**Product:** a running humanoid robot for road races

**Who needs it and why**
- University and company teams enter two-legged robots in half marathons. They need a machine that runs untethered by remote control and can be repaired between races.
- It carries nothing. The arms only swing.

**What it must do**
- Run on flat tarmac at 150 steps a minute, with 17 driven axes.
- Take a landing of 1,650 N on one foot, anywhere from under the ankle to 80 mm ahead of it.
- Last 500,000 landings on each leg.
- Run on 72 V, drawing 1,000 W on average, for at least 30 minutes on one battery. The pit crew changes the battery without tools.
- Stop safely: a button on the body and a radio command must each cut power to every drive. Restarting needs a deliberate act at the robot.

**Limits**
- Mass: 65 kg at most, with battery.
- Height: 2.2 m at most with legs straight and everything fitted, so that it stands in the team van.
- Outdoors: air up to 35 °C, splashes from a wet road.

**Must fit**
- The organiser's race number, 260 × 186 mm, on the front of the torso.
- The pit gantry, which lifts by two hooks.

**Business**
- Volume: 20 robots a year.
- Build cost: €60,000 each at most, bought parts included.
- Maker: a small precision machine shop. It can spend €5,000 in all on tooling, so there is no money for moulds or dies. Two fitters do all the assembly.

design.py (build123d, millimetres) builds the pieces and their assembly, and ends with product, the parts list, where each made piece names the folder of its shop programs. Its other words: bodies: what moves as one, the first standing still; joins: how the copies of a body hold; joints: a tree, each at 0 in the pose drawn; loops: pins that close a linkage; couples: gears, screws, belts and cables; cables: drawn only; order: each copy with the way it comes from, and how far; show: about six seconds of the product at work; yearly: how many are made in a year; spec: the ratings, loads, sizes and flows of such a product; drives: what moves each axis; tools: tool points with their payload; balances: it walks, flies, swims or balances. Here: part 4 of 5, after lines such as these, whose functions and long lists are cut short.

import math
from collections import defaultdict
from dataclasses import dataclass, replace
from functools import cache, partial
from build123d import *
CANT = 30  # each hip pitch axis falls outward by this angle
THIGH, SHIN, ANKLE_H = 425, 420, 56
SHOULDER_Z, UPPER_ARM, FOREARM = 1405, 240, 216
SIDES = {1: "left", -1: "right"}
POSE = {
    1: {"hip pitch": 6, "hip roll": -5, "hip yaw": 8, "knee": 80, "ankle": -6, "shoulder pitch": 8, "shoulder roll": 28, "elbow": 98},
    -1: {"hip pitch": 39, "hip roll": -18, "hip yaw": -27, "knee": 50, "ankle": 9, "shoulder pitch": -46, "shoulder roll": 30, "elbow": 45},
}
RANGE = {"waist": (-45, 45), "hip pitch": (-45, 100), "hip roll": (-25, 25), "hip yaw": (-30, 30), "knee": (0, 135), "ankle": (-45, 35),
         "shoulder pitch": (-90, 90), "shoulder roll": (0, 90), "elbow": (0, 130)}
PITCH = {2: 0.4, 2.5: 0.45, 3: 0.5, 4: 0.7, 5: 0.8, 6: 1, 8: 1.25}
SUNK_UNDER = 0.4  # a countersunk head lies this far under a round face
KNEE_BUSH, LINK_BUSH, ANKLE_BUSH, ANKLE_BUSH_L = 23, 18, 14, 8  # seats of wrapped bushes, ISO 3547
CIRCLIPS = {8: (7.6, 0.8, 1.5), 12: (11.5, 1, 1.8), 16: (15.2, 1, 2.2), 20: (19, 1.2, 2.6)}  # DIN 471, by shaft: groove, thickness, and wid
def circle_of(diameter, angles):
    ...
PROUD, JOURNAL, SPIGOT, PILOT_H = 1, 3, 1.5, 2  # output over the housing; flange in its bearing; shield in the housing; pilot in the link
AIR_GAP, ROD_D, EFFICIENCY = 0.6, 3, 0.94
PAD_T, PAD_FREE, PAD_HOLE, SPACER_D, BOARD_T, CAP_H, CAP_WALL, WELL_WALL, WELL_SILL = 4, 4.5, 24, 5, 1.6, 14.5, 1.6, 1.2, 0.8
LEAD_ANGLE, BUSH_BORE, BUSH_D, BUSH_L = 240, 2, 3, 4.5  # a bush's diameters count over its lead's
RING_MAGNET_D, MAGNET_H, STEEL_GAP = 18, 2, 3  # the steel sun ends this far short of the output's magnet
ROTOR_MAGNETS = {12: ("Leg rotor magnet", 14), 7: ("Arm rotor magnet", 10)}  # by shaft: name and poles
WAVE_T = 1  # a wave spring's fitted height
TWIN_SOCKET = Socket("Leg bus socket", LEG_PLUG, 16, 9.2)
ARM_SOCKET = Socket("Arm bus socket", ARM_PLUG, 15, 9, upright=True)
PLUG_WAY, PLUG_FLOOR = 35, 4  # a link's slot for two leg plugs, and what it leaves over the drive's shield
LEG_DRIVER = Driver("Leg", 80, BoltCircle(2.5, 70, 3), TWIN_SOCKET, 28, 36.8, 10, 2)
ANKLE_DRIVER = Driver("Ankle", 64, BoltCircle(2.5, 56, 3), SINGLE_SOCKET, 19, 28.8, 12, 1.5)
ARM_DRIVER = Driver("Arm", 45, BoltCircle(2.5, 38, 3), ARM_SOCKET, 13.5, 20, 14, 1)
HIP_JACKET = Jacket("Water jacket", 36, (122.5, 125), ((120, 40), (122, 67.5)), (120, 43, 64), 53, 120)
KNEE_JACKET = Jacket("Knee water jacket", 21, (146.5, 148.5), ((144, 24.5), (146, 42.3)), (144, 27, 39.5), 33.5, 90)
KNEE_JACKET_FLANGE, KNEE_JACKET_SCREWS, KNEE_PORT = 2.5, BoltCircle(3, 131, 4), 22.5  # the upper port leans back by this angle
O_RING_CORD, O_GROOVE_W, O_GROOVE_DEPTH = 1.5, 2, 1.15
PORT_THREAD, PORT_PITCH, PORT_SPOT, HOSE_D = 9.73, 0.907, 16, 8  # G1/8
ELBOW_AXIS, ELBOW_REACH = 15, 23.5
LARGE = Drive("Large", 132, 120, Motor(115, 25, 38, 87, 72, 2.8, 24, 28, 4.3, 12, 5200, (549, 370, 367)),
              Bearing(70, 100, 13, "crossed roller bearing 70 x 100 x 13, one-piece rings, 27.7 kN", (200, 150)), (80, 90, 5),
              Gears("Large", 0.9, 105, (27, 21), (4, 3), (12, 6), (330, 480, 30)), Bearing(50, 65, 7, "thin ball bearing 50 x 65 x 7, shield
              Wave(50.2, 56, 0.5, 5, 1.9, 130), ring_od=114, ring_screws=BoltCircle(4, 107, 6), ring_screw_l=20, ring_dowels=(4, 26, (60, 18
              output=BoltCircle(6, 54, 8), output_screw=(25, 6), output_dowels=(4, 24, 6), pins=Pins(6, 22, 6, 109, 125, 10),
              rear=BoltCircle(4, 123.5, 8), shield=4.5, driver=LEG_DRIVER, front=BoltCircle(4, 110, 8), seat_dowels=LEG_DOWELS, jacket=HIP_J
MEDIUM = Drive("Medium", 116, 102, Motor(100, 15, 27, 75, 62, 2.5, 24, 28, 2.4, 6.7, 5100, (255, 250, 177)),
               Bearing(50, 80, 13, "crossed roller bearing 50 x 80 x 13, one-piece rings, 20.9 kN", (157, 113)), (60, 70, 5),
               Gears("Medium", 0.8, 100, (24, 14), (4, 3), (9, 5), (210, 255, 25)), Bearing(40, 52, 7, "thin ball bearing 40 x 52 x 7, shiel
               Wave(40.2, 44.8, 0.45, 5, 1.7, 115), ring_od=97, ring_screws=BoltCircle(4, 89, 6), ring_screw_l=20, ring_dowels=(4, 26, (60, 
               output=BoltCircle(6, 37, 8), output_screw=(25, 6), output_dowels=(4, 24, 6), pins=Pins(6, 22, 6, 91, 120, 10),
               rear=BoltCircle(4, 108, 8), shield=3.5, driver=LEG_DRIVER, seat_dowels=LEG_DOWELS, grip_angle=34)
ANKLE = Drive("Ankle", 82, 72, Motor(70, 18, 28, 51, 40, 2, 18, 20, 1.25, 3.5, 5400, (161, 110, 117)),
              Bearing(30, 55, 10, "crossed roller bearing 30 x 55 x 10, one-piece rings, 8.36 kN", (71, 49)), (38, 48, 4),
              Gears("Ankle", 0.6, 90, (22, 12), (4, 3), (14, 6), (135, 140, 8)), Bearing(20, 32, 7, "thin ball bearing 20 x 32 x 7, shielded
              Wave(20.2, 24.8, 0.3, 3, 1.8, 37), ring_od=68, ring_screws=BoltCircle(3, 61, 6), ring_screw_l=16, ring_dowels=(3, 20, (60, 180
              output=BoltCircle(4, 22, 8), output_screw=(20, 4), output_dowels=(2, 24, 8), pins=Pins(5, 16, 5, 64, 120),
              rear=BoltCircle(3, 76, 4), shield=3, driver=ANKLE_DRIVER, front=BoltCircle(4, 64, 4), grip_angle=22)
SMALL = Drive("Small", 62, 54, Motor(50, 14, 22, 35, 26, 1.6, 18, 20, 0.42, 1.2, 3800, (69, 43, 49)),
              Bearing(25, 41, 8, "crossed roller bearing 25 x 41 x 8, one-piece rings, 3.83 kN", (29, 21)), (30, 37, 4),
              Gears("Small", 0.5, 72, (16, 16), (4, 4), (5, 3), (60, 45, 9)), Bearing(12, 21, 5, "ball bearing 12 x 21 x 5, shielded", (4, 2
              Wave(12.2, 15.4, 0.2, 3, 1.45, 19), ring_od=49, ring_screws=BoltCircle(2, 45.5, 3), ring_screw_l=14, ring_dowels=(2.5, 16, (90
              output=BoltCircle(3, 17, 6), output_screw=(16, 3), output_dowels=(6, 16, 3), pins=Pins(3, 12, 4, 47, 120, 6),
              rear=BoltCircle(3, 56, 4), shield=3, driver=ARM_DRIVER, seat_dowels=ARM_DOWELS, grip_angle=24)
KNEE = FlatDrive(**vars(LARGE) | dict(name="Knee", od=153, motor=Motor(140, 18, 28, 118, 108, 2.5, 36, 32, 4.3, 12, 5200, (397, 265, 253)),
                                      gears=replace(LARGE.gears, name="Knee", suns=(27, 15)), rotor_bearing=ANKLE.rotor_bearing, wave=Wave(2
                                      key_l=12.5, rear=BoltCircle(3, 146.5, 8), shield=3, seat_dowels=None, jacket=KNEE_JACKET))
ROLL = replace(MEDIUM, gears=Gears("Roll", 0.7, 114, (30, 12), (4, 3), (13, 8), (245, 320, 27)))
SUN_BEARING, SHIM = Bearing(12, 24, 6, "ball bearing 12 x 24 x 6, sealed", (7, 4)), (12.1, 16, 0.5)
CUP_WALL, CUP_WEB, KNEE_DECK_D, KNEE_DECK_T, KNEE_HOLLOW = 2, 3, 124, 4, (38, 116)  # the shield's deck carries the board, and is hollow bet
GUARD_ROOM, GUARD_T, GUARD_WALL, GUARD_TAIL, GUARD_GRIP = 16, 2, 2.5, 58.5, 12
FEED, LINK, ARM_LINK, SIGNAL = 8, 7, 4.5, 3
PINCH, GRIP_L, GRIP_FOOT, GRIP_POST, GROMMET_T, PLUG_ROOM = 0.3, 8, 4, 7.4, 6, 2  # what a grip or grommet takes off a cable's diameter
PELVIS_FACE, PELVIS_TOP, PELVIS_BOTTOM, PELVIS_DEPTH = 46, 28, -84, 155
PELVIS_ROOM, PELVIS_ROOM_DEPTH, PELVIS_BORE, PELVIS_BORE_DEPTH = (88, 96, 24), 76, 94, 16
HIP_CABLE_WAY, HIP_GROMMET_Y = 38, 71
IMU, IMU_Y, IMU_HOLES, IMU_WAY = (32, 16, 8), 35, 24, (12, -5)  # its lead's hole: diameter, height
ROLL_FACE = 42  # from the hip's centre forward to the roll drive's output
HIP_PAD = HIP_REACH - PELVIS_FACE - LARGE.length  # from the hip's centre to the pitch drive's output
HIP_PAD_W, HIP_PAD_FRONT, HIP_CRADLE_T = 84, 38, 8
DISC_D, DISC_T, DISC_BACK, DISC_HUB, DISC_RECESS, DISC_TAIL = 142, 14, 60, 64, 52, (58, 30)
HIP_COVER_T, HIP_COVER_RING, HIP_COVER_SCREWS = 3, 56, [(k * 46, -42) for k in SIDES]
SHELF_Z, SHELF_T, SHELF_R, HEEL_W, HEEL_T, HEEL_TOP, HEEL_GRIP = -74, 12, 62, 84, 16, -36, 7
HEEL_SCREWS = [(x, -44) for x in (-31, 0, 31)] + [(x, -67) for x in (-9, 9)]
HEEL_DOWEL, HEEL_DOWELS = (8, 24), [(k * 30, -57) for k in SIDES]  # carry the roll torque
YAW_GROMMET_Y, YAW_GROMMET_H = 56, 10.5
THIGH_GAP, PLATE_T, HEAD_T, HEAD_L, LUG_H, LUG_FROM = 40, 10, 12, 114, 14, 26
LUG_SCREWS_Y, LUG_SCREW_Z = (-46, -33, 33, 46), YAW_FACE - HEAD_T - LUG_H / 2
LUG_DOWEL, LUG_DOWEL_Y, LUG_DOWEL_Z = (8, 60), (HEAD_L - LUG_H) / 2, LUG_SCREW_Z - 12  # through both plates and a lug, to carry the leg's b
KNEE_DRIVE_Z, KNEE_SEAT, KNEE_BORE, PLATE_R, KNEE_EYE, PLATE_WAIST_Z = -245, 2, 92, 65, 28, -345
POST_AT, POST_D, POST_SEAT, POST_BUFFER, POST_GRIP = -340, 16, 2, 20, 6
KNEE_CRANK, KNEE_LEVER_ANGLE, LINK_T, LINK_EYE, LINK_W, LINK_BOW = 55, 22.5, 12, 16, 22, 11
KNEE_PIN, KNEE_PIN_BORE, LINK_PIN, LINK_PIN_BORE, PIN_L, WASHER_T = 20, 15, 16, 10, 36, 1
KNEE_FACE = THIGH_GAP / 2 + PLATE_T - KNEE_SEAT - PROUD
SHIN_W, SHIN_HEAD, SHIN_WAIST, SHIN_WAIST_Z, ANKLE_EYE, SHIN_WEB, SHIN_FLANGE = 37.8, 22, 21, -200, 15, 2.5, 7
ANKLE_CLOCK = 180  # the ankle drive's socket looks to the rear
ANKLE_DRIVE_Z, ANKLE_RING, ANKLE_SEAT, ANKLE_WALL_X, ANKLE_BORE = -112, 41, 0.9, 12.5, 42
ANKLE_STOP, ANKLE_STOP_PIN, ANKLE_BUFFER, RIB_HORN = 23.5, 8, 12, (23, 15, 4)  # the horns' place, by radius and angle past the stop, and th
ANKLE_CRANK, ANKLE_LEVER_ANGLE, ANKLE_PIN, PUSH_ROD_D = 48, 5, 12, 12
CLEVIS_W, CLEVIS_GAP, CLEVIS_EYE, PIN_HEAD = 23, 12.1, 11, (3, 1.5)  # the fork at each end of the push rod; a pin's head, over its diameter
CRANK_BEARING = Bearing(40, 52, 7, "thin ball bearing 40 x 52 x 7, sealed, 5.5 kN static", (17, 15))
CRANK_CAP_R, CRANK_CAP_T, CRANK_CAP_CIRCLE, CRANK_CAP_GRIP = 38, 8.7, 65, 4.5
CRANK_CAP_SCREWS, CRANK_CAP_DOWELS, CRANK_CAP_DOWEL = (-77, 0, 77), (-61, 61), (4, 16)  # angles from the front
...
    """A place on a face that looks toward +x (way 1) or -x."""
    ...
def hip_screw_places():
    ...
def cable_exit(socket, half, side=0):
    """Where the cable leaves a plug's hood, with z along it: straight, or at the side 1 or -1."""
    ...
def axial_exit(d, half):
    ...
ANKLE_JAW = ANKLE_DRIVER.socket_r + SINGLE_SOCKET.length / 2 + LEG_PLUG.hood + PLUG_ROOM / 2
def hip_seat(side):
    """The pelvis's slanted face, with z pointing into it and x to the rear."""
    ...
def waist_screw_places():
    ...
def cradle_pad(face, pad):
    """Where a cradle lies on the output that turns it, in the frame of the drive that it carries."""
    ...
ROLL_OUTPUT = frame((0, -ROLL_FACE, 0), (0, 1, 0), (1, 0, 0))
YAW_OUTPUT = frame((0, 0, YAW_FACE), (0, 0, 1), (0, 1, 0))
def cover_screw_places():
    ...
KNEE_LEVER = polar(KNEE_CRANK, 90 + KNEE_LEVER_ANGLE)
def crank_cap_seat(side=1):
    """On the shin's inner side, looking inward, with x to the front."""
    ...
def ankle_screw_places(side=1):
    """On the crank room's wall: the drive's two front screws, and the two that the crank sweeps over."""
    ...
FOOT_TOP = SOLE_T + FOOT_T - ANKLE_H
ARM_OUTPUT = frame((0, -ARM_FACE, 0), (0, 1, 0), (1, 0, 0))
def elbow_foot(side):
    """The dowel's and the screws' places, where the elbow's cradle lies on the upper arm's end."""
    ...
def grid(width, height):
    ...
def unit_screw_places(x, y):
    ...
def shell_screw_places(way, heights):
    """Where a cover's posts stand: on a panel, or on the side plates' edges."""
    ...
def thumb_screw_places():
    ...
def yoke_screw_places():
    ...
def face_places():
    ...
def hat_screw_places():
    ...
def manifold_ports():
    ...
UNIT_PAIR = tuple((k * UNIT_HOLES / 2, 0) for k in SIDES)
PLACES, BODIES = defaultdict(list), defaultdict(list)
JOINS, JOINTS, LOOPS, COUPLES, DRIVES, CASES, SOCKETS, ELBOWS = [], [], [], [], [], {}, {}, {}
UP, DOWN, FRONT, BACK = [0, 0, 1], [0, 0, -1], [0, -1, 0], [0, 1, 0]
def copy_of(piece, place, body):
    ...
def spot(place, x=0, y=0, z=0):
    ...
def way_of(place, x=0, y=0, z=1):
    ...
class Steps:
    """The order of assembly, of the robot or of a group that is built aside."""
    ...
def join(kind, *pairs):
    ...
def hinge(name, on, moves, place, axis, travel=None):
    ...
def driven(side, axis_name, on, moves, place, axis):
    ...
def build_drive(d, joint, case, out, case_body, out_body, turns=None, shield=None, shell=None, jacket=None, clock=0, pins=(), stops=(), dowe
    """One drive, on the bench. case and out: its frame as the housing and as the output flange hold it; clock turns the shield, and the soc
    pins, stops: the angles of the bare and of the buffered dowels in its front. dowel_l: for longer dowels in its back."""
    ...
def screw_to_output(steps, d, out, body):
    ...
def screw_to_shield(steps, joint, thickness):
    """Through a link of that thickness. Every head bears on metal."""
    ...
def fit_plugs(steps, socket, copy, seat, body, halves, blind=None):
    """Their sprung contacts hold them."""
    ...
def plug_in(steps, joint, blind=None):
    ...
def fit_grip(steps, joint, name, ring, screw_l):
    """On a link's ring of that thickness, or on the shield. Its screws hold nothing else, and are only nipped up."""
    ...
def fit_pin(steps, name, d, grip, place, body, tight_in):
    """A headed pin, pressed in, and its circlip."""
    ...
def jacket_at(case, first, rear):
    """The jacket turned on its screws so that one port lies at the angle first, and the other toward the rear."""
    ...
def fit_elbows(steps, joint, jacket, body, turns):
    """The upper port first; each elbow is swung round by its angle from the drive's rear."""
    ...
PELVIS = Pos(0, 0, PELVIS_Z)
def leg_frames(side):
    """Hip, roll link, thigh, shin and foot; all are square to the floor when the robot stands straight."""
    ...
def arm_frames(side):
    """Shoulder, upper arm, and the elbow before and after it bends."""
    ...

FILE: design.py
def build_shin(side):
    """Shin with ankle drive, push rod and foot, and the knee's link on its lever."""
    n, bench = SIDES[side], Steps()
    _, _, thigh, shin, foot = leg_frames(side)
    body, crank_body, rod_body, foot_body, link_body = (f"{n} {b}" for b in ("shin", "ankle crank", "push rod", "foot", "knee link"))
    outward, inward = way_of(shin, side, 0, 0), way_of(shin, -side, 0, 0)
    case = shin * frame((side * ANKLE_FACE, 0, ANKLE_DRIVE_Z), (side, 0, 0), (0, -1, 0))
    lever = polar(1, -ANKLE_LEVER_ANGLE - POSE[side]["ankle"])
    out = shin * frame((side * ANKLE_FACE, 0, ANKLE_DRIVE_Z), (side, 0, 0), (0, *lever))
    eyes = [shin * Pos(0, ANKLE_CRANK * lever[0], z + ANKLE_CRANK * lever[1]) for z in (ANKLE_DRIVE_Z, -SHIN)]
    driven(side, "ankle", body, foot_body, foot, (-1, 0, 0))
    hinge(crank_body, body, crank_body, shin * Pos(0, 0, ANKLE_DRIVE_Z), (-1, 0, 0))
    hinge(rod_body, crank_body, rod_body, eyes[0], (1, 0, 0))  # both rod ends are balls, but work in one plane
    LOOPS.append({"between": [rod_body, foot_body], "at": spot(eyes[1]), "axis": outward})

    beam = bench.fit(f"{n.title()} shin", shin, body)
    for k in SIDES:
        bush = bench.fit("Ankle bush", shin * sideways(k * (SHIN_W / 2 - ANKLE_BUSH_L), 0, -SHIN, k), body, way_of(shin, k, 0, 0), 12)
        washer = bench.fit("Knee thrust washer", shin * sideways(k * SHIN_W / 2, way=k), body, way_of(shin, k, 0, 0), 3)
        join("press", (bush, beam))
        join("glue", (washer, beam))
    stop = shin * sideways(0, 0, ANKLE_STOP - SHIN, -side)
    buffer = bench.fit("Ankle stop buffer", stop * Pos(0, 0, -RIB_HUB[1] / 2 - WASHER_T), body, way_of(shin, 0, -1, 0), 25)
    join("glue", (buffer, *bench.dowels(ANKLE_STOP_PIN, PIN_L, [stop * Pos(0, 0, -PIN_L / 2)], body, beam)))
    drive = build_drive(ANKLE, f"{n} ankle", case, out, body, crank_body, turns=crank_body, clock=ANKLE_CLOCK, pins=ANKLE.pins.angles[1:])
    plug_in(drive, f"{n} ankle")
    fit_grip(drive, f"{n} ankle", "Ankle cable grip", 0, 14)
    bench.take(f"{n} ankle drive", drive, outward, 12)
    front_screws, rear_screws = ankle_screw_places(side)
    bench.screws("Cap screw", ANKLE.front.m, 14, [shin * p for p in front_screws], body)
    bench.screws("Countersunk screw", ANKLE.front.m, 14, [shin * p * Pos(0, 0, -SUNK_UNDER) for p in rear_screws], body)
    arm, seat = bench.fit("Ankle crank", out, crank_body, inward, 40), shin * crank_cap_seat(side)
    screw_to_output(bench, ANKLE, out, crank_body)
    _, inner = bench.put([copy_of("Crank bearing outer ring", seat, body), copy_of("Crank bearing inner ring", seat, crank_body)], inward, 10)
    join("press", (inner, arm))
    bench.dowels(*CRANK_CAP_DOWEL, [seat * p * Pos(0, 0, -CRANK_CAP_DOWEL[1] / 2) for p in circle_of(CRANK_CAP_CIRCLE, CRANK_CAP_DOWELS)], body, beam)
    bench.fit("Crank cap", seat, body, inward, 12)
    bench.screws("Cap screw", 4, 14, [seat * p * Pos(0, 0, CRANK_CAP_GRIP) for p in circle_of(CRANK_CAP_CIRCLE, CRANK_CAP_SCREWS)], body)

    sole = Steps()
    rib = sole.fit("Foot rib", foot, foot_body)
    plate = sole.fit("Foot plate", foot * Pos(0, 0, FOOT_TOP - FOOT_T), foot_body, way_of(foot, z=-1), 5)
    sole.screws("Countersunk screw", 6, 16, [foot * Pos(0, y, FOOT_TOP - FOOT_T) * FLIP for y in RIB_SCREWS_Y], foot_body)
    join("glue", (sole.fit("Sole", foot * Pos(0, 0, -ANKLE_H), foot_body, way_of(foot, z=-1), 5), plate))
    for k in SIDES:
        join("glue", (sole.fit("Ankle thrust washer", foot * sideways(k * RIB_HUB[1] / 2, way=k), foot_body, way_of(foot, k, 0, 0), 3), rib))
    bench.take(foot_body, sole, way_of(shin, z=-1), 50)
    fit_pin(bench, "Pivot pin", ANKLE_PIN, PIVOT_PIN_GRIP, foot * sideways(side * PIVOT_PIN_GRIP / 2, way=side), foot_body, rib)

    rod = Steps()
    rod.fit("Push rod", eyes[1] * Pos(0, 0, ROD_END_FREE), rod_body)
    for eye, turn, ball_body in zip(eyes, (Rot(0, 0, 90), FLIP * Rot(0, 0, 90)), (crank_body, foot_body)):
        end, place = Steps(), eye * turn
        end.put([copy_of("Rod end body", place, rod_body), copy_of("Rod end ball", place, ball_body)])
        end.fit("Lock nut", place * Pos(0, 0, -ROD_END_FREE), rod_body, way_of(place, z=-1), 20)
        rod.take(f"{ball_body} rod end", end, way_of(place), 20)
    bench.take(rod_body, rod, way_of(shin, 0, 1, 0), 30)
    fit_pin(bench, "Rod pin", ROD_END_D, ROD_PIN_GRIP, eyes[0] * sideways(side * (CLEVIS_W / 2 - PIN_HEAD[1]), way=side), crank_body, arm)
    fit_pin(bench, "Rod pin", ROD_END_D, ROD_PIN_GRIP, eyes[1] * sideways(CLEVIS_W / 2 - PIN_HEAD[1]), foot_body, rib)

    link, pin = Steps(), polar(KNEE_CRANK, 90 + KNEE_LEVER_ANGLE + POSE[side]["knee"])
    place = thigh * frame((0, pin[0], KNEE_DRIVE_Z + pin[1]), (-1, 0, 0), (0, 0, -1))
    bar = link.fit("Knee link", place, link_body)
    for x in (0, THIGH + KNEE_DRIVE_Z):
        join("press", (link.fit("Link bush", place * Pos(x, 0, -LINK_T / 2), link_body, way_of(place), 14), bar))
    bench.take(link_body, link, way_of(thigh, 0, -1, 0), 60)
    fit_pin(bench, "Lever pin", LINK_PIN, LEVER_PIN_GRIP, shin * sideways(side * (SHIN_W / 2 - PIN_HEAD[1]), *KNEE_LEVER, side), body, beam)
    return bench, beam, place


def build_leg(side):
    """From the yaw shelf down."""
    n, bench = SIDES[side], Steps()
    _, roll, thigh, shin, _ = leg_frames(side)
    roll_body, body, crank_body, link_body = (f"{n} {b}" for b in ("roll link", "thigh", "knee crank", "knee link"))
    outward, inward, down = way_of(thigh, side, 0, 0), way_of(thigh, -side, 0, 0), way_of(thigh, z=-1)
    turned = {1: thigh, -1: thigh * Rot(0, 0, 180)}
    case = thigh * frame((side * KNEE_FACE, 0, KNEE_DRIVE_Z), (side, 0, 0), (0, 0, -1))
    jacket = case * Rot(0, 0, 180 - side * KNEE_PORT - (1 + side) * KNEE_JACKET.port_angle / 2)
    out = thigh * frame((side * KNEE_FACE, 0, KNEE_DRIVE_Z), (side, 0, 0), (0, *polar(1, 90 + KNEE_LEVER_ANGLE + POSE[side]["knee"])))
    flange = out * Rot(0, 0, (side - 1) * 180 / KNEE.output.count)  # turned by one hole for the mirrored crank
    driven(side, "hip yaw", roll_body, body, thigh, (0, 0, side))
    driven(side, "knee", body, f"{n} shin", shin, (1, 0, 0))
    hinge(crank_body, body, crank_body, thigh * Pos(0, 0, KNEE_DRIVE_Z), (1, 0, 0))

    def plate(steps, k, way=None):
        sheet = Steps()
        name = sheet.fit("Thigh plate", turned[k], body)
        join("press", (sheet.fit("Knee bush", turned[k] * sideways(THIGH_GAP / 2, 0, -THIGH), body, way_of(turned[k], 1, 0, 0), 12), name))
        steps.take(f"{body} plate {k}", sheet, way, 40)

    def plate_screws(k):
        places = [(THIGH_GAP / 2 + 4, y, LUG_SCREW_Z) for y in LUG_SCREWS_Y] + [(THIGH_GAP / 2 + POST_GRIP, 0, POST_AT)]
        bench.screws("Cap screw", 6, 16, [turned[k] * sideways(*at) for at in places], body)

    shelf = bench.fit("Yaw shelf", roll, roll_body)
    drive = build_drive(MEDIUM, f"{n} hip yaw", roll * YAW_OUTPUT * Rot(0, 0, -side * 90), thigh * YAW_OUTPUT, roll_body, body, shell="Yaw housing", clock=side * 90, stops=[0])
    bench.take(f"{n} yaw drive", drive, down, 20)
    screw_to_shield(bench, f"{n} hip yaw", HIP_CRADLE_T)
    plug_in(bench, f"{n} hip yaw", blind=side)
    slot = roll * upright(YAW_GROMMET_Y + side * GROMMET_T / 2, 0, SHELF_Z + PLUG_FLOOR, -side)
    join("glue", (bench.fit("Yaw grommet", slot, roll_body, way_of(roll), 15), shelf))
    head = Steps()
    lugs = head.fit("Thigh head", turned[side], body)
    head.dowels(*LUG_DOWEL, [thigh * sideways(side * LUG_DOWEL[1] / 2, k * LUG_DOWEL_Y, LUG_DOWEL_Z, -side) for k in SIDES], body, lugs)
    bench.take(f"{body} head", head, down, 12)
    screw_to_output(bench, MEDIUM, thigh * YAW_OUTPUT, body)
    plate(bench, side, outward)
    post = bench.fit("Thigh post", thigh * sideways(0, 0, POST_AT), body, inward, 45)
    join("glue", (bench.fit("Knee stop buffer", thigh * sideways(-SHIN_W / 2, 0, POST_AT), body, inward, 45), post))
    plate_screws(side)
    drive = build_drive(KNEE, f"{n} knee", case, flange, body, crank_body, turns=crank_body, jacket=jacket, clock=side * 90, pins=KNEE.pins.angles[1:])
    bench.take(f"{n} knee drive", drive, outward, 12)
    bench.screws("Cap screw", 4, 12, [thigh * sideways(side * (KNEE_FACE + PROUD - 4), 0, KNEE_DRIVE_Z, -side) * p for p in KNEE.front.places], body)
    arm = bench.fit("Knee crank" if side > 0 else "Right knee crank", out, crank_body, inward, 30)
    screw_to_output(bench, KNEE, flange, crank_body)
    lower, beam, link = build_shin(side)
    hinge(link_body, crank_body, link_body, link, (0, 0, 1))
    LOOPS.append({"between": [link_body, f"{n} shin"], "at": spot(shin, 0, *KNEE_LEVER), "axis": outward})
    bench.take(f"{n} lower leg", lower, down, 60)
    join("press", (bench.fit("Crank pin", out * Pos(KNEE_CRANK, 0, -KNEE_FACE), crank_body, inward, 40), arm))
    plate(bench, -side, inward)
    fit_pin(bench, "Knee pin", KNEE_PIN, KNEE_PIN_GRIP, shin * sideways(-side * KNEE_PIN_GRIP / 2, way=-side), f"{n} shin", beam)
    plate_screws(-side)
    bench.fit(f"{n.title()} thigh cover", thigh, body, way_of(thigh, 0, -1, 0), 80)
    bench.screws("Cap screw", 3, 12, [thigh * p * Pos(0, 0, 4) for p in cover_screw_places()], body)
    fit_elbows(bench, f"{n} knee", jacket, body, (side * 50, 180))
    return bench


def build_hip(steps, side):
    n = SIDES[side]
    hip, roll, *_ = leg_frames(side)
    hip_body, roll_body, slope = f"{n} hip", f"{n} roll link", polar(1, -CANT)
    seat = PELVIS * hip_seat(side)
    pitch_case = seat * Rot(0, 0, -side * 90) * Pos(0, 0, -LARGE.length)
    roll_case = hip * frame((0, -ROLL_FACE, 0), (0, 1, 0), (side * slope[0], 0, slope[1]))
    pitch_out = roll_case * cradle_pad(ROLL_FACE, HIP_PAD)
    jacket = jacket_at(pitch_case, 0, BACK)
    outward, forward = way_of(pitch_case, z=-1), way_of(roll_case, z=-1)
    driven(side, "hip pitch", "pelvis", hip_body, pitch_case, (0, 0, side))
    driven(side, "hip roll", hip_body, roll_body, hip, (0, -side, 0))
    drive = build_drive(LARGE, f"{n} hip pitch", pitch_case, pitch_out, "pelvis", hip_body, shield="Hip end shield", jacket=jacket, clock=side * 90,
                        stops=[0, -side * LARGE.pins.spread])
    plug_in(drive, f"{n} hip pitch")
    steps.take(f"{n} pitch drive", drive, outward, 20)
    steps.screws("Cap screw", 5, 14, [seat * Pos(0, 0, -LARGE.shield) * p * FLIP for p in hip_screw_places()], "pelvis")
    way = seat * FLIP * sideways(HIP_GROMMET_Y - side * GROMMET_T / 2, 0, -PELVIS_BORE_DEPTH / 2, side)
    join("glue", (steps.fit("Hip grommet", way, "pelvis", BACK, 15), "Pelvis-1"))  # a dab of silicone: it comes out again to free the plugs
    fit_elbows(steps, f"{n} hip pitch", jacket, "pelvis", (-side * 90, side * 90))
    steps.fit("Hip cradle", roll_case, hip_body, outward, 12)
    screw_to_output(steps, LARGE, pitch_out, hip_body)
    steps.take(f"{n} roll drive", build_drive(ROLL, f"{n} hip roll", roll_case, roll * ROLL_OUTPUT, hip_body, roll_body, stops=[-side * ROLL.pins.spread]), forward, 100)
    screw_to_shield(steps, f"{n} hip roll", HIP_CRADLE_T)
    plug_in(steps, f"{n} hip roll")
    fit_grip(steps, f"{n} hip roll", "Roll cable grip", HIP_CRADLE_T, 20)
    disc = steps.fit("Hip disc", roll, roll_body, forward, 12)
    screw_to_output(steps, ROLL, roll * ROLL_OUTPUT, roll_body)
    steps.take(f"{n} leg", build_leg(side), way_of(roll, z=-1), 60)
    steps.dowels(*HEEL_DOWEL, [roll * upright(HEEL_DOWEL[1] - DISC_BACK - DISC_T, x, z) for x, z in HEEL_DOWELS], roll_body, disc)
    steps.screws("Cap screw", 6, 16, [roll * upright(-DISC_BACK - HEEL_GRIP, x, z) for x, z in HEEL_SCREWS], roll_body)
    cover = roll * upright(-DISC_BACK - DISC_T)
    steps.fit("Hip cover", cover, roll_body, forward, 12)
    steps.screws("Countersunk screw", 3, 10, [cover * Pos(x, z, HIP_COVER_T) for x, z in HIP_COVER_SCREWS], roll_body)


def shoulder_case(side):
    return frame((side * SHOULDER_FACE, 0, SHOULDER_Z), (-side, 0, 0), (0, 0, -1))


def shoulder_roll_case(side):
    return arm_frames(side)[0] * frame((0, -ARM_FACE, 0), (0, 1, 0), (side, 0, 0))


def build_arm(steps, side):
    n = SIDES[side]
    shoulder, upper, elbow, fore = arm_frames(side)
    shoulder_body, upper_body, fore_body = f"{n} shoulder", f"{n} upper arm", f"{n} forearm"
    roll_case, pad = shoulder_roll_case(side), cradle_pad(ARM_FACE, ARM_PAD)
    elbow_case, elbow_out = (f * frame((side * ARM_FACE, 0, 0), (-side, 0, 0), (0, 0, -1)) for f in (elbow, fore))
    driven(side, "shoulder roll", shoulder_body, upper_body, shoulder, (0, -side, 0))
    driven(side, "elbow", upper_body, fore_body, elbow, (-1, 0, 0))
    steps.fit("Arm cradle", roll_case, shoulder_body, [side, 0, 0], 8)
    screw_to_output(steps, SMALL, roll_case * pad, shoulder_body)
    drive = build_drive(SMALL, f"{n} shoulder roll", roll_case, upper * ARM_OUTPUT, shoulder_body, upper_body, stops=[-side * SMALL.pins.spread])
    steps.take(f"{n} shoulder roll drive", drive, way_of(roll_case, z=-1), 75)
    screw_to_shield(steps, f"{n} shoulder roll", ARM_CRADLE_T)
    plug_in(steps, f"{n} shoulder roll")
    fit_grip(steps, f"{n} shoulder roll", "Arm cable grip", ARM_CRADLE_T, 35)
    bar = steps.fit(f"{n.title()} upper arm", upper, upper_body, way_of(roll_case, z=-1), 8)
    screw_to_output(steps, SMALL, upper * ARM_OUTPUT, upper_body)
    dowel, *screws = (upper * p for p in elbow_foot(side))
    steps.dowels(SMALL.output.m, SMALL.output_dowels[1], [dowel * Pos(0, 0, -ARM_DOWEL)], upper_body, bar)
    steps.fit("Arm cradle", elbow_case, upper_body, way_of(upper, z=-1), 8)
    steps.screws("Cap screw", 3, 10, [p * Pos(0, 0, SMALL.output_screw[1]) for p in screws], upper_body)
    steps.take(f"{n} elbow drive", build_drive(SMALL, f"{n} elbow", elbow_case, elbow_out, upper_body, fore_body), way_of(elbow_case, z=-1), 75)
    screw_to_shield(steps, f"{n} elbow", ARM_CRADLE_T)
    plug_in(steps, f"{n} elbow", blind=-side)
    fit_grip(steps, f"{n} elbow", "Arm cable grip", ARM_CRADLE_T, 35)
    steps.fit("Forearm", elbow_out, fore_body, way_of(elbow_out, z=-1), 8)
    screw_to_output(steps, SMALL, elbow_out, fore_body)
    sleeve = elbow_out * sideways(0, 0, -FOREARM_T / 2)
    steps.fit("Forearm sleeve", sleeve, fore_body, way_of(sleeve), FOREARM_BAR - SLEEVE_FROM + 5)
    steps.screws("Cap screw", 4, 16, [sleeve * Pos(0, 0, FOREARM_BAR + 7)], fore_body)


WAIST_OUT = Pos(0, 0, WAIST_FACE)
POWER_FACE = upright(STANDOFF + BOARD_T - FRAME_D / 2, 0, POWER_Z, 1)
RESISTOR_SEAT = sideways(-INNER_W / 2, 0, MANIFOLD_Z)


def on_power_board(x, y, angle=0):
    return POWER_FACE * Pos(x, y, 0) * Rot(0, 0, angle)


def comb_place(side):
    return Pos(side * FRAME_W / 2, 0, COMB_Z) * Rot(0, 90 - 90 * side, 0)


def build_waist():
    bench = Steps()
    hinge("waist", "pelvis", "torso", WAIST_OUT, (0, 0, 1), list(RANGE["waist"]))
    bench.take("waist drive", build_drive(MEDIUM, "waist", WAIST_OUT, WAIST_OUT, "torso", "pelvis", clock=-90, stops=[0]))
    bench.fit("Waist plate", WAIST_OUT, "pelvis", DOWN, 12)
    screw_to_output(bench, MEDIUM, WAIST_OUT, "pelvis")
    bench.fit("Inertial unit", PELVIS * Pos(0, IMU_Y, PELVIS_TOP - IMU[2]), "pelvis", DOWN, 5)
    bench.screws("Cap screw", 3, 14, [PELVIS * Pos(k * IMU_HOLES / 2, IMU_Y, PELVIS_TOP - IMU[2]) * FLIP for k in SIDES], "pelvis")
    return bench


def build_head():
    bench, floor = Steps(), HEAD_ROWS[0][0] + HEAD_FLOOR
    shell = bench.fit("Head shell", Pos(), "torso")
    join("glue", (bench.fit("Face plate", Pos(), "torso", FRONT, 30), shell), (bench.fit("Mouth", upright(FACE_SEAT, 0, MOUTH_Z), "torso", FRONT, 10), shell))
    for place in face_places():
        join("glue", (bench.fit("Eye ring", place, "torso", FRONT, 10), shell), (bench.fit("Camera", place * Pos(0, 0, -4), "torso", BACK, 15), shell))
    return bench, [Pos(0, 0, floor) * p for p in NECK_SCREWS.places]


def build_torso(steps):
    t = "torso"
    steps.fit("Base plate", Pos(0, 0, BASE_Z), t, UP, 20)
    screw_to_shield(steps, "waist", CROSS_T)
    plug_in(steps, "waist", blind=-1)
    for k in SIDES:
        rail = Pos(k * RAIL_X, 0, BASE_Z + CROSS_T)
        steps.fit("Battery rail", rail, t, UP, 5)
        steps.screws("Cap screw", 4, 16, [rail * Pos(0, y, 9) for y in RAIL_SCREWS_Y], t)

    def side_plate(side):
        bench, plate, n = Steps(), sideways(side * INNER_W / 2, way=side), SIDES[side]
        out = shoulder_roll_case(side) * cradle_pad(ARM_FACE, ARM_PAD)
        driven(side, "shoulder pitch", t, f"{n} shoulder", arm_frames(side)[0], (-1, 0, 0))
        wall = bench.fit("Side plate", plate, t)
        join("glue", (bench.fit("Arm grommet", sideways(side * INNER_W / 2, *ARM_WAY_AT, side), t, [side, 0, 0], 8), wall))
        bench.fit("Shoulder post", shoulder_case(side) * Pos(0, 0, SMALL.length + SHOULDER_POST), t, [side, 0, 0], 5)
        drive = build_drive(SMALL, f"{n} shoulder pitch", shoulder_case(side) * Rot(0, 0, -side * 90), out, t, f"{n} shoulder", clock=side * 90, stops=SMALL.pins.angles[1:],
                            dowel_l=POST_DOWEL_L)
        bench.take(f"{n} shoulder pitch drive", drive, [side, 0, 0], 28)
        screw_to_shield(bench, f"{n} shoulder pitch", SHOULDER_POST + SIDE_T)
        plug_in(bench, f"{n} shoulder pitch")
        bench.fit("Manifold", Rot(0, 0, 90 - 90 * side) * Pos(FRAME_W / 2, 0, MANIFOLD_Z), t, [side, 0, 0], 5)
        bench.screws("Cap screw", 4, 28, [sideways(side * (FRAME_W / 2 + MANIFOLD[0]), k * MANIFOLD_HOLES / 2, MANIFOLD_Z, side) for k in SIDES], t)
        bench.fit("Cable comb", comb_place(side), t, [side, 0, 0], 5)
        bench.screws("Cap screw", 3, 20, [comb_place(side) * sideways(14, y) for y in COMB_SCREWS_Y], t)
        if side < 0:  # the plate is the resistor's heat sink
            bench.fit("Brake resistor", RESISTOR_SEAT, t, [1, 0, 0], 5)
            bench.screws("Cap screw", 3, 8, [RESISTOR_SEAT * Pos(k * RESISTOR_HOLES / 2, 0, RESISTOR_LUG) for k in SIDES], t)
        steps.take(f"{n} side", bench, [side, 0, 0], 20)

    def cross_screws(side, heights):
        steps.screws("Cap screw", 4, 16, [sideways(side * FRAME_W / 2, y, z + CROSS_T / 2, side) for z in heights for y in CROSS_SCREWS_Y], t)

    for side in SIDES:
        side_plate(side)
        cross_screws(side, [BASE_Z])
    deck = Steps()
    ceiling = deck.fit("Deck plate", Pos(0, 0, DECK_Z), t)
    join("glue", *[(deck.fit("Battery pad", Pos(k * BATTERY_PAD_AT[0], BATTERY_PAD_AT[1], DECK_Z - BATTERY_PAD[2]), t, DOWN, 5), ceiling) for k in SIDES])
    for unit, at in (("Pump", PUMP_AT), ("Contactor", CONTACTOR_AT)):
        deck.fit(unit, Pos(*at, DECK_Z + CROSS_T), t, UP, 5)
        deck.screws("Countersunk screw", 4, 16, [Pos(0, 0, DECK_Z) * p * FLIP for p in unit_screw_places(*at)], t)
    steps.take("deck", deck, BACK, FRAME_D + 5)
    top = Steps()
    top.fit("Top plate", Pos(0, 0, TOP_Z), t)
    top.fit("Neck", Pos(0, 0, FRAME_TOP), t, UP, 5)
    top.fit("Radio", Pos(0, RADIO_Y, FRAME_TOP), t, UP, 5)
    top.screws("Cap screw", 4, 16, [Pos(0, 0, TOP_Z) * p * FLIP for p in NECK_SCREWS.places + unit_screw_places(0, RADIO_Y)], t)
    top.put([copy_of("Lifting eye", Pos(k * LIFT_AT[0], LIFT_AT[1], FRAME_TOP), t) for k in SIDES], UP, 15)
    steps.take("top", top, UP, 20)
    for side in SIDES:
        cross_screws(side, [DECK_Z, TOP_Z])

    front, inside, outside = Steps(), -FRAME_D / 2, -FRAME_D / 2 - PANEL_T
    front.fit("Front panel", upright(inside), t)
    posts = [(x, POWER_Z + z) for x, z in POWER_POSTS]
    front.put([copy_of("Stand-off", upright(inside, x, z, 1), t) for x, z in posts], BACK, 5)
    front.screws("Cap screw", 3, 8, [upright(outside, x, z) for x, z in posts], t)
    board = front.fit("Power board", POWER_FACE * Pos(0, 0, -BOARD_T), t, BACK, 5)
    join("solder", *[(front.fit("Battery terminal", on_power_board(*at), t, BACK, 5), board) for at in TERMINALS.values()])
    for socket, spots in POWER_SOCKETS.items():  # soldered with the board's other parts, before it is fitted
        for side, at in zip(SIDES, spots):
            copy = front.fit(socket.name, on_power_board(*at), t, BACK, 5)
            join("solder", (copy, board))
            fit_plugs(front, socket, copy, on_power_board(*at), t, [side] if socket.upright else socket.halves)
    front.screws("Cap screw", 3, 6, [upright(inside + STANDOFF + BOARD_T, x, z, 1) for x, z in posts], t)
    front.fit("Computer", upright(inside, 0, COMPUTER_Z, 1), t, BACK, 5)
    front.screws("Cap screw", 3, 8, [upright(outside, x, COMPUTER_Z + z) for x, z in grid(*COMPUTER_HOLES)], t)
    front.fit("Battery socket", upright(inside, 0, BATTERY_Z + BATTERY[2] / 2, 1), t, BACK, 5)
    front.screws("Cap screw", 4, 12, [upright(outside, x, BATTERY_Z + BATTERY[2] / 2) for x, _ in UNIT_PAIR], t)
    steps.take("front panel", front, FRONT, 50)
    steps.screws("Cap screw", 3, 10, [upright(outside, k * EDGE_X, z) for k in SIDES for z in PANEL_SCREWS_Z], t)

    back, fans = Steps(), FRAME_D / 2 - FAN_T
    back.fit("Radiator", Pos(0, fans, sum(FAN_Z) / 2), t)
    for z in FAN_Z:
        back.put([copy_of(f"Fan {piece}", upright(fans, 0, z, 1), t) for piece in ("frame", "rotor")], BACK, 5)
    back.fit("Back panel", upright(FRAME_D / 2, way=1), t, BACK, 5)
    back.screws("Cap screw", 4, 35, [upright(-outside, x, z + dz, 1) for z in FAN_Z for x, dz in grid(FAN_HOLES, FAN_HOLES)], t)
    steps.take("cooler", back, BACK, 65)
    steps.screws("Cap screw", 3, 10, [upright(-outside, k * EDGE_X, z, 1) for k in SIDES for z in PANEL_SCREWS_Z if z > BACK_PANEL_Z], t)


def build_covers(steps):
    t, face = "torso", BELLY_ROWS[-1][4]
    steps.fit("Belly front", Pos(), t, FRONT, 115)
    steps.fit("Bib", upright(-face, 0, BIB_Z), t, FRONT, 5)
    steps.screws("Button screw", 3, 35, [upright(-face - BIB[2], p.position.X, p.position.Z) for p in shell_screw_places(-1, BELLY_SCREWS_Z)], t)
    back = Steps()
    back.fit("Belly back", Pos(), t)
    for name, at in (("Stop button", STOP_AT), ("Key switch", KEY_AT)):
        back.fit(name, upright(face, *at, 1), t, BACK, 40)
        back.fit(f"{name} nut", upright(face - 7, *at, 1), t, FRONT, 35)
    steps.take("belly back", back, BACK, 115)
    steps.screws("Button screw", 3, 35, [upright(face, p.position.X, p.position.Z, 1) for p in shell_screw_places(1, BELLY_SCREWS_Z)], t)
    for way, name in ((-1, "Vest front"), (1, "Vest back")):
        shell = steps.fit(name, Pos(), t, [0, way, 0], 120)
        steps.screws("Cap screw", 3, 28, [p * Pos(0, 0, 18) for p in shell_screw_places(way, VEST_SCREWS_Z)], t)
        if way < 0:
            join("glue", (steps.fit("Chest panel", upright(CHEST_PANEL_Y, 0, CHEST_PANEL_Z), t, FRONT, 8), shell))
    steps.fit("Yoke", Pos(), t, FRONT, 80)
    steps.screws("Cap screw", 3, 16, [p * Pos(0, 0, 12) for p in yoke_screw_places()], t)
    head, screws = build_head()
    steps.take("head", head, UP, 5)
    steps.screws("Cap screw", 4, 14, screws, t)
    hat = steps.fit("Hat", Pos(), t, UP, 25)
    steps.screws("Tapping screw", 2.9, 13, [p * Pos(0, 0, 6.6) for p in hat_screw_places()], t)
    join("glue", (steps.fit("Crest", Pos(), t, UP, 5), hat))
    steps.fit("Battery", Pos(0, FRAME_D / 2, BATTERY_Z), t, BACK, 180)
    steps.put([copy_of("Thumb screw", p, t) for p in thumb_screw_places()], BACK, 20)


ORDER = Steps()
ORDER.fit("Pelvis", PELVIS, "pelvis")
SENSOR_GROMMET = PELVIS * upright(PELVIS_ROOM[1] / 2 - 1, 0, IMU_WAY[1], 1)
join("glue", (ORDER.fit("Sensor grommet", SENSOR_GROMMET, "pelvis", BACK, 35), "Pelvis-1"))
ORDER.take("waist", build_waist(), UP, 20)
ORDER.screws("Cap screw", 5, 18, [WAIST_OUT * p for p in waist_screw_places()], "pelvis")
for side in SIDES:
    build_hip(ORDER, side)
build_torso(ORDER)
build_covers(ORDER)
for side in SIDES:
    build_arm(ORDER, side)


# ---- The list of pieces
def made(material, finish, *names):
    return {name: {"folder": name.lower().replace(" ", "_"), "material": material, "finish": finish} for name in names}


def bought(name, finish, grams, threads=()):
    return {"bought": name, "finish": finish, "grams": grams, **({"threads": list(threads)} if threads else {})}


def thread(m, place, depth, male=False, pitch=None):
    return {"male": male, "d": m, "pitch": pitch or PITCH[m], "from": spot(place), "to": spot(place, z=-depth)}


def unit_threads(holes, m):
    return [thread(m, Pos(x, y, 0) * FLIP, 2.5 * m) for x, y in holes]


def reducer_pieces(d):
    g, rim = d.gears, d.rim_end - d.ring_z - 0.3
    reducer = f"two-stage planetary reducer set {d.ring_od}, {g.ratio:.1f} to 1, module {g.module}, case-hardened" + ", with input bearing" * d.flat
    extras = zip(("Sun bearing outer ring", "Sun bearing inner ring", "Sun shim"), (*SUN_BEARING.grams, 0.3)) if d.flat else ()
    return {
        **{name: bought(reducer, "ground steel", grams) for name, grams in extras},
        f"{g.name} reducer ring": bought(reducer, "blackened steel", g.grams[0], [thread(d.ring_screws.m, Pos(0, 0, d.rim_end - rim) * p * FLIP, rim) for p in d.ring_screws.places]),
        f"{g.name} reducer carriers": bought(reducer, "steel", g.grams[1],
                                             [thread(d.output.m, Pos(0, 0, d.carrier_z) * p * FLIP, d.main.width - JOURNAL + 1) for p in d.screw_places]),
        f"{g.name} reducer sun": bought(reducer, "steel", g.grams[2]),
    }


def dowel_piece(name):
    d, length = map(float, name.removeprefix("Dowel ").split("x"))
    return bought(f"hardened dowel pin ISO8734 {d:g} x {length:g}", "ground steel", round(0.0061 * d * d * length, 1))


def buffer_piece(od, bore, length):
    return {**bought(f"polyurethane sleeve {od} x {bore} x {length}, 95 Shore A", "black rubber", round(0.00094 * (od * od - bore * bore) * length, 1)), "material": "rubber"}

def drive_pieces(d):
    size, motor, w = d.name, d.motor, d.wave
    motor_name = f"frameless torque motor {motor.od} x {motor.stack}, bore {motor.bore}, {motor.torque} N m, wound for {motor.rpm} rpm at 72 V, with winding thermistor"
    spring = f"wave spring washer {w.bore} x {w.od} x {w.strip}, {w.waves} waves, free height {w.free}, {w.newtons} N at {WAVE_T}"
    pieces = {
        **made(HARD_ALLOY, "aluminium", f"{size} housing", f"{size} output flange", f"{size} rotor hub", f"{size} end shield"),
        **made("stainless steel 304", "stainless steel", f"{size} encoder rod"),
        f"{size} shaft seal": {**bought("shaft seal {} x {} x {}, NBR".format(*d.seal), "black rubber", round(d.seal[1] / 9)), "material": "rubber NBR"},
        f"{size} wave spring": {**bought(spring, "steel", round(0.0062 * (w.od**2 - w.bore**2) * w.strip, 1)), "flexible": True},
        **reducer_pieces(d),
    }
    for piece, finish, grams in zip(("stator stack", "stator windings", "rotor"), ("steel", "copper", "nickel"), motor.grams):
        pieces[f"{size} {piece}"] = bought(motor_name, finish, grams)
    for name, bearing in (("output bearing", d.main), ("rotor bearing", d.rotor_bearing)):
        for ring, grams in zip(("outer", "inner"), bearing.grams):
            pieces[f"{size} {name} {ring} ring"] = bought(bearing.name, "ground steel", grams)
    return {name: piece for name, piece in pieces.items() if name in PLACES}  # the knee shares the large drive's output


HARD_ALLOY, ALLOY = "aluminium 7075-T6", "aluminium 6061-T6"
STANDARDS = {"Cap screw": "ISO4762 M", "Countersunk screw": "ISO10642 M", "Button screw": "ISO7380 M", "Tapping screw": "TAPPING "}
FAN_NAME, ROD_END_NAME = "radiator fan 120 x 25, 12 V 4 W", "rod end M8, male, right-hand, bore 8, 10 kN"
STOP_NAME = "emergency stop switch for a 16 mm hole, two break contacts, 12 V"
KEY_NAME = "key switch for a 16 mm hole: off, on, and start with spring return, two poles, 100 V"
PIECES = {
    **drive_pieces(LARGE), **drive_pieces(MEDIUM), **drive_pieces(ANKLE), **drive_pieces(SMALL), **drive_pieces(KNEE), **reducer_pieces(ROLL),
    **made("stainless steel 304", "stainless steel", "Roll encoder rod"),
    **made(HARD_ALLOY, "aluminium", "Hip end shield", "Hip disc", "Pelvis", "Waist plate", "Hip cradle", "Yaw shelf", "Thigh head", "Thigh plate", "Thigh post", "Knee crank",
           "Right knee crank", "Knee link", "Ankle crank", "Push rod", "Roll housing", "Knee guard"),
    **made(HARD_ALLOY, "#7c7a80 anodised aluminium", "Left shin", "Right shin", "Foot rib", "Crank cap"),
    **made(HARD_ALLOY, "white paint", "Foot plate"),
    "Yaw housing": {"folder": "medium_housing", "material": HARD_ALLOY, "finish": "#1b1b1d anodised aluminium"},
    **made(ALLOY, "aluminium", "Water jacket", "Shoulder post", "Arm cradle", "Left upper arm", "Right upper arm", "Forearm", "Side plate", "Base plate", "Deck plate", "Top plate",
           "Front panel", "Back panel", "Battery rail", "Neck", "Knee water jacket"),
    **made("bearing steel 100Cr6", "ground steel", "Crank pin"),
    **made("alloy steel 42CrMo4", "ground steel", "Rod pin", "Pivot pin", "Lever pin", "Knee pin"),
    **made("rubber", "black rubber", "Sole", "Hip grommet", "Yaw grommet", "Knee grommet", "Arm grommet", "Sensor grommet"),
    **made("foam", "dark grey rubber", "Battery pad"),
    **made("silicone", "#8fa7c4 rubber", "Leg thermal pad", "Ankle thermal pad", "Arm thermal pad"),
    **made("FR4", "green", "Leg driver board", "Ankle driver board", "Arm driver board", "Power board"),
    **made("PA12", "black plastic", "Cable comb", "Ankle cable grip", "Roll cable grip", "Arm cable grip", "Face plate"),
    **made("PA12", "#a6a6a8 plastic", "Leg drive cap", "Ankle drive cap", "Arm drive cap"),
    **made("PA12", "#f1ebdd paint", "Left thigh cover", "Right thigh cover"),
    **made("PA12", "#f3cfe0 paint", "Forearm sleeve"),
    **made("PA12", "#b9bbbd paint", "Belly front", "Belly back", "Yoke"),
    **made("PA12", "#29262d paint", "Vest front", "Vest back"),
    **made("PA12", "white plastic", "Hip cover", "Head shell", "Eye ring", "Mouth"),
    **made("PA12", "#d8143c paint", "Hat"),
    **made("PA12", "#dd5566 paint", "Crest"),
    **made("acrylic", "black plastic", "Chest panel"),
    **made("PP", "#7a2f86 plastic", "Bib"),
    **{name: {"bought": code + name.removeprefix(kind).lstrip(" M")} for name in PLACES for kind, code in STANDARDS.items() if name.startswith(kind)},
    **{name: dowel_piece(name) for name in PLACES if name.startswith("Dowel")},
    **{f"O-ring {bore}": {"bought": f"ORING {bore}x{O_RING_CORD}"} for bore, _ in HIP_JACKET.o_rings + KNEE_JACKET.o_rings},  # EPDM, for water with inhibited glycol
    **{f"{b.name} lead bush": bought(f"nylon insulating bush {b.lead_d + BUSH_D} x {b.lead_d + BUSH_BORE} x {BUSH_L}", "white plastic", 0.04)
       for b in (LEG_DRIVER, ANKLE_DRIVER, ARM_DRIVER)},
    "Board spacer": bought(f"round spacer M2.5 x {PAD_T}, bore 2.7, outside {SPACER_D}, aluminium", "aluminium", 0.15),
    "Output magnet": {"bought": f"MAGNET {ROD_D}x{MAGNET_H}"},  # magnetised across its diameter
    "Lock nut": {"bought": "ISO4035 M8"},
    **{name: bought(f"encoder ring magnet {RING_MAGNET_D}, {poles} poles, on an aluminium hub, bore {shank}", "nickel", 2) for shank, (name, poles) in ROTOR_MAGNETS.items()},
    "Knee rotor magnet": bought(f"encoder ring magnet {RING_MAGNET_D}, {KNEE.motor.poles // 2} poles, on an aluminium spigot {KNEE.shank}", "nickel", 2),
    **{f"Crank bearing {ring} ring": bought(CRANK_BEARING.name, "ground steel", grams) for ring, grams in zip(("outer", "inner"), CRANK_BEARING.grams)},
    **{f"Circlip {d}": {**bought(f"external circlip DIN471 {d} x {clip}", "blackened steel", round(d * d / 300, 1)), "flexible": True} for d, (_, clip, _) in CIRCLIPS.items()},
    "Leg plug": bought("keyed cable plug of XT60 size with hood, 2 power poles 60 A and 2 signal poles", "black plastic", 5),
    "Arm plug": bought("keyed cable plug XT30 (2+2) with hood, 2 power poles 15 A and 2 signal poles", "black plastic", 2),
    "Leg end plug": bought("sealing plug of XT60 size, with 120 ohm CAN terminator", "black plastic", 1.5),
    "Arm end plug": bought("sealing plug XT30 (2+2), with 120 ohm CAN terminator", "black plastic", 0.8),
    "Leg stop buffer": buffer_piece(LARGE.pins.buffer, LARGE.pins.d, LARGE.pins.proud),
    "Arm stop buffer": buffer_piece(SMALL.pins.buffer, SMALL.pins.d, SMALL.pins.proud),
    "Knee stop buffer": buffer_piece(POST_BUFFER, POST_D, SHIN_W),
    "Ankle stop buffer": buffer_piece(ANKLE_BUFFER, ANKLE_STOP_PIN, RIB_HUB[1] + 2 * WASHER_T),
    "Leg bus socket": bought("twin keyed board socket of XT60 size, lying, 2 power poles 60 A and 2 signal poles each", "black plastic", 9),
    "Single bus socket": bought("keyed board socket of XT60 size, lying, 2 power poles 60 A and 2 signal poles", "black plastic", 4.5),
    "Arm bus socket": bought("pair of keyed board sockets XT30 (2+2), upright, 2 power poles 15 A and 2 signal poles each", "black plastic", 3),
    "Battery terminal": bought("solder-in screw terminal M5, 150 A, with ring lug", "nickel", 9),
    "Hose elbow": bought("push-in elbow G1/8, 8 mm tube, swivelling, 10 bar", "nickel", 14, [thread(PORT_THREAD, Pos(), 6, True, PORT_PITCH)]),
    "Link bush": bought("PTFE-lined wrapped steel bush 16 x 18 x 12, 48 kN static", "bronze", 5),
    "Knee bush": bought("PTFE-lined wrapped steel bush 20 x 23 x 10, 50 kN static", "bronze", 8),
    "Ankle bush": bought("PTFE-lined wrapped steel bush 12 x 14 x 8, 24 kN static", "bronze", 2.4),
    "Knee thrust washer": bought("PTFE-lined thrust washer 20 x 35 x 1", "bronze", 5),
    "Ankle thrust washer": bought("PTFE-lined thrust washer 12 x 26 x 1", "bronze", 3),
    "Rod end body": bought(ROD_END_NAME, "zinc steel", 21.7, [thread(ROD_END_TH, Pos(0, 0, ROD_END_TL - ROD_END_H), ROD_END_TL, True)]),
    "Rod end ball": bought(ROD_END_NAME, "chrome", 10.3),
    "Stand-off": bought(f"hexagon stand-off M3 x {STANDOFF}, tapped through", "brass", 2, [thread(3, Pos(0, 0, STANDOFF), STANDOFF)]),
    "Inertial unit": bought("inertial measurement unit, 6 axes, 5 V", "#b03020 paint", 12),
    "Pump": bought("coolant pump 12 V 18 W, 5 L/min, with sealed expansion tank, flow sensor and coolant thermistor", "black plastic", 380, unit_threads(UNIT_PAIR, 4)),
    "Contactor": bought("DC contactor 100 V 150 A, 12 V coil, with precharge and auxiliary contact", "black plastic", 170, unit_threads(UNIT_PAIR, 4)),
    "Radio": bought("remote control and stop receiver 12 V, with relay", "dark grey plastic", 50, unit_threads(UNIT_PAIR, 4)),
    "Computer": bought("embedded computer 12 V 25 W, 5 CAN ports, with heat sink", "dark grey paint", 380, unit_threads(grid(*COMPUTER_HOLES), 3)),
    "Battery socket": bought("blind-mate battery socket 100 V 150 A, keyed, sealed, with auxiliary and CAN poles", "black plastic", 45, unit_threads(UNIT_PAIR, 4)),
    "Battery": bought("lithium battery pack 72 V 10 Ah, sealed, with 125 A main and 3 A auxiliary fuse, protection board on CAN and thermistor", "dark grey plastic", 3500),
    "Thumb screw": bought("knurled thumb screw M5 x 12, with 22 mm collar and locking patch, head 20", "stainless steel", 27, [thread(5, Pos(), 12, True)]),
    "Radiator": bought("aluminium radiator 240 mm, 30 thick, with fill and bleed plug", "black paint", 280,
                       [thread(4, upright(0, x, z + dz, 1), 9) for z in (-FAN / 2, FAN / 2) for x, dz in grid(FAN_HOLES, FAN_HOLES)]),
    "Fan frame": bought(FAN_NAME, "black plastic", 102),
    "Fan rotor": bought(FAN_NAME, "black plastic", 70),
    "Manifold": bought("push-in manifold, 1 to 4, 8 mm tube", "black plastic", 45),
    "Lifting eye": bought("eye bolt DIN580 M8, 140 kg, steel C15E, zinc-plated", "zinc steel", 47, [thread(8, Pos(), 13, True)]),
    "Stop button": bought(STOP_NAME, "red plastic", 16, [thread(16, Pos(0, 0, -0.5), 9, True, 1)]),
    "Stop button nut": bought(STOP_NAME, "grey plastic", 2, [thread(16, Pos(0, 0, 4), 4, False, 1)]),
    "Key switch": bought(KEY_NAME, "zinc steel", 20, [thread(16, Pos(0, 0, -0.5), 9, True, 1)]),
    "Key switch nut": bought(KEY_NAME, "grey plastic", 2, [thread(16, Pos(0, 0, 4), 4, False, 1)]),
    "Brake resistor": bought("aluminium-housed braking resistor 2.2 ohm, 60 W, 1 kJ a pulse, with thermal cut-out that opens at 120 C", "aluminium", 42),
    "Camera": bought("USB camera module 32 x 32, 5 V, wide lens", "black plastic", 18),
}

# ---- Cables and hoses; the loops have slack from stop to stop of their joints; but for those at the thighs
DARK, GREY, PALE = "black rubber", "#9a9c9e rubber", "#d9ccd2 plastic"
CABLES = []


def run(body, place, side, *points):
    """Points of a way on one body; x counts outward."""
    return [(body, Vector(spot(place, side * x, y, z)), None) for x, y, z in points]


def end(body, place, way=(0, 0, 1)):
    return [(body, place.position, Vector(way_of(place, *way)))]


def lay(d, finish, *stretches):
    """From one end, through the points between, to the other."""
    stations = [s for stretch in stretches for s in stretch]
    chords = [(b[1] - a[1]).normalized() for a, b in zip(stations, stations[1:])]
    ways = [stations[0][2], *(s[2] or a + b for s, a, b in zip(stations[1:], chords, chords[1:])), -stations[-1][2]]
    CABLES.append({"d": d, "finish": finish, "through": [[body, [round(v, 2) for v in at], [round(v, 3) for v in way.normalized()]] for (body, at, _), way in zip(stations, ways)]})


FLAT = (1, 0, 0)


def at_socket(socket, spot, half, side=0):
    """On the power board."""
    return end("torso", on_power_board(*spot) * cable_exit(socket, half, side))


def at_drive(joint, half, side=0):
    d, case, body = CASES[joint]
    return end(body, case * d.socket_seat * cable_exit(d.driver.socket, half, side))


def in_grip(joint, half, way, reach):
    """In the grip or grommet that lies in line with a drive's socket. way: 1 for a cable that leaves it, -1 for one that comes."""
    d, case, body = CASES[joint]
    return end(body, case * Pos(reach, half * d.driver.socket.pitch / 2, d.plug_z), (way, 0, 0))


def in_loop_grip(joint, half, way):
    d, case, body = CASES[joint]
    return end(body, case * axial_exit(d, half) * Pos(0, 0, PLUG_ROOM + GRIP_L), (0, 0, way))


def at_elbow(joint, k):
    return end(CASES[joint][2], ELBOWS[joint][k] * Pos(ELBOW_REACH, 0, ELBOW_AXIS), FLAT)


def at_manifold(side, k=None):
    y, way = (0, 1) if k is None else (manifold_ports()[k], -1)
    return end("torso", Pos(side * (FRAME_W + MANIFOLD[0]) / 2, y, MANIFOLD_Z + way * (MANIFOLD[2] / 2 + 8)), (0, 0, way))


def in_comb(side, x, y):
    return end("torso", comb_place(side) * Pos(x, y, 0), (0, 0, -side))


def at_plug(name):
    return end("torso", on_power_board(*PLUGS[name]))


def at_unit(x, y, z, way):
    return end("torso", Pos(x, y, z), way)


def trunk(side, *points):
    return run("torso", Pos(), side, *points)


def hips(side, *points):
    return run("pelvis", Pos(), side, *points)


def wire_motor(d, case, body):
    """Three phases and the thermistor: from the end winding, in an arc through the shield, to the board."""
    b = d.driver
    inside = max(d.motor.gap_d / 2 + 1.3 - b.lead_r, 0)
    if d.flat:  # bonded to the shield on their way in
        way = [((inside, 0, d.winding_end - 1.3), (-1, 0, 0.15)), ((inside / 3, 0, d.winding_end + 1), (-1, 0, 0.15)), ((0, 0, d.floor_z - KNEE_DECK_T + 2), UP)]
    else:
        start = d.winding_end - (1.5 * b.lead_d if inside else 0)
        x, z = polar(1, 90 + 2 * math.degrees(math.atan2(inside, d.floor_z - start)))
        way = [((inside, 0, start), (x, 0, z)), ((0, 0, d.floor_z), UP)]
    for lead, size in zip((case * p for p in b.leads), (*[b.lead_d] * 3, 1)):
        lay(size, "copper", *[end(body, lead * Pos(*at), heading) for at, heading in way], end(body, lead * Pos(0, 0, d.board_z), DOWN))


def wire_leg(side):
    n, socket, tail = SIDES[side], partial(at_socket, TWIN_SOCKET, LEG_SOCKETS[side]), GUARD_TAIL - GROMMET_T / 2
    hip, roll, thigh, shin, _ = (partial(run, f"{n} {body}", place, side) for body, place in zip(("hip", "roll link", "thigh", "shin", "foot"), leg_frames(side)))
    body, pelvis = partial(trunk, side), partial(hips, side)
    lay(FEED, GREY, socket(side), body((109, -58, 1229), (120, -56, 1200), (127, -33, 1147), (124, 38, 1074)), in_comb(side, *COMB_CABLES[0]),
        pelvis((89, 154, 904), (58, 144, 882)), in_grip(f"{n} hip pitch", -side, -1, HIP_GROMMET_Y), at_drive(f"{n} hip pitch", -side))
    lay(LINK, GREY, at_drive(f"{n} hip pitch", side), in_grip(f"{n} hip pitch", side, 1, HIP_GROMMET_Y), pelvis((62, 146, 848)), hip((4, 136, -3)),
        in_loop_grip(f"{n} hip roll", side, -1), at_drive(f"{n} hip roll", side, 1))
    lay(LINK, DARK, at_drive(f"{n} hip roll", -side, 1), in_loop_grip(f"{n} hip roll", -side, 1), hip((35, 112, -11), (22, 137, -42)), roll((12, 113, -71)),
        in_grip(f"{n} hip yaw", -side, -1, YAW_GROMMET_Y), at_drive(f"{n} hip yaw", -side))
    if side > 0:
        feed = pelvis((127, 205, 920)) + thigh((48, 241, -18), (142, 189, -130), (130, 136, -228))
        link = thigh((177, 158, -242), (179, 203, -317)) + shin((129, 95, -151))
        down = pelvis((140, 126, 913)) + thigh((90, 167, 17), (151, 135, -87), (114, 92, -158))
        up = pelvis((-48, 194, 914), (51, 233, 802)) + thigh((-65, 153, -105), (-82, 82, -205), (-31, 67, -271))
    else:
        feed = pelvis((133, 141, 918)) + thigh((37, 169, -40), (84, 160, -143), (106, 125, -231))
        link = thigh((124, 137, -254), (104, 195, -320)) + shin((100, 116, -135))
        down = pelvis((141, 111, 908)) + thigh((58, 126, 6), (110, 112, -85), (112, 90, -156))
        up = pelvis((-104, 164, 859), (-79, 136, 712)) + thigh((-78, 92, -278))
    lay(FEED, GREY, socket(-side), body((119, -58, 1241), (133, -54, 1204), (137, -33, 1155), (128, 56, 1085)), in_comb(side, *COMB_CABLES[1]),
        feed, in_grip(f"{n} knee", 1, -1, tail), at_drive(f"{n} knee", 1))
    lay(LINK, DARK, at_drive(f"{n} knee", -1), in_grip(f"{n} knee", -1, 1, tail), link, in_grip(f"{n} ankle", 0, -1, ANKLE_JAW + GRIP_L / 2), at_drive(f"{n} ankle", 0))

    # Four coolant circuits, from the left manifold to the right one
    across, crossing = -side, partial(run, "pelvis", Pos(0, side * 6, 0), side)
    lay(HOSE_D, PALE, at_manifold(side, 0), in_comb(side, *COMB_HOSES[0]), pelvis((118, 20, 996), (161, 78, 976), (150, 96, 945), (122, 78, 924)), at_elbow(f"{n} hip pitch", 0))
    lay(HOSE_D, PALE, at_manifold(across, 3), in_comb(across, *COMB_HOSES[3]), crossing((-103, 82, 985), (-7, 171, 953), (79, 143, 905)), at_elbow(f"{n} hip pitch", 1))
    lay(HOSE_D, DARK, at_manifold(side, 1), in_comb(side, *COMB_HOSES[1]), down, at_elbow(f"{n} knee", 0))
    lay(HOSE_D, DARK if side > 0 else PALE, at_manifold(across, 2), in_comb(across, *COMB_HOSES[2]), up, at_elbow(f"{n} knee", 1))


def wire_arm(side):
    n = SIDES[side]
    shoulder, upper, *_ = (partial(run, f"{n} {body}", place, side) for body, place in zip(("shoulder", "upper arm"), arm_frames(side)))
    body = partial(trunk, side)
    lay(ARM_LINK, DARK, at_socket(ARM_SOCKET, ARM_SOCKETS[side], side, side), body((74, -39, 1235), (78, -32, 1272), (72, -17, 1352), (77, -6, 1383)),
        at_drive(f"{n} shoulder pitch", side))
    lay(ARM_LINK, GREY, at_drive(f"{n} shoulder pitch", -side), body((77, 10, 1392), (69, 31, 1398)), end("torso", sideways(side * EDGE_X, *ARM_WAY_AT, side)),
        body((146, 57, 1404)), shoulder((-22, 98, 1), (8, 99, 4)), in_loop_grip(f"{n} shoulder roll", -side, -1), at_drive(f"{n} shoulder roll", -side))
    lay(ARM_LINK, GREY, at_drive(f"{n} shoulder roll", side), in_loop_grip(f"{n} shoulder roll", side, 1), shoulder((26, 84, -30)),
        upper((4, 22, -88), (0, -16, -131), (-40, 9, -192), (-60, 12, -236)), in_loop_grip(f"{n} elbow", side, -1), at_drive(f"{n} elbow", side))
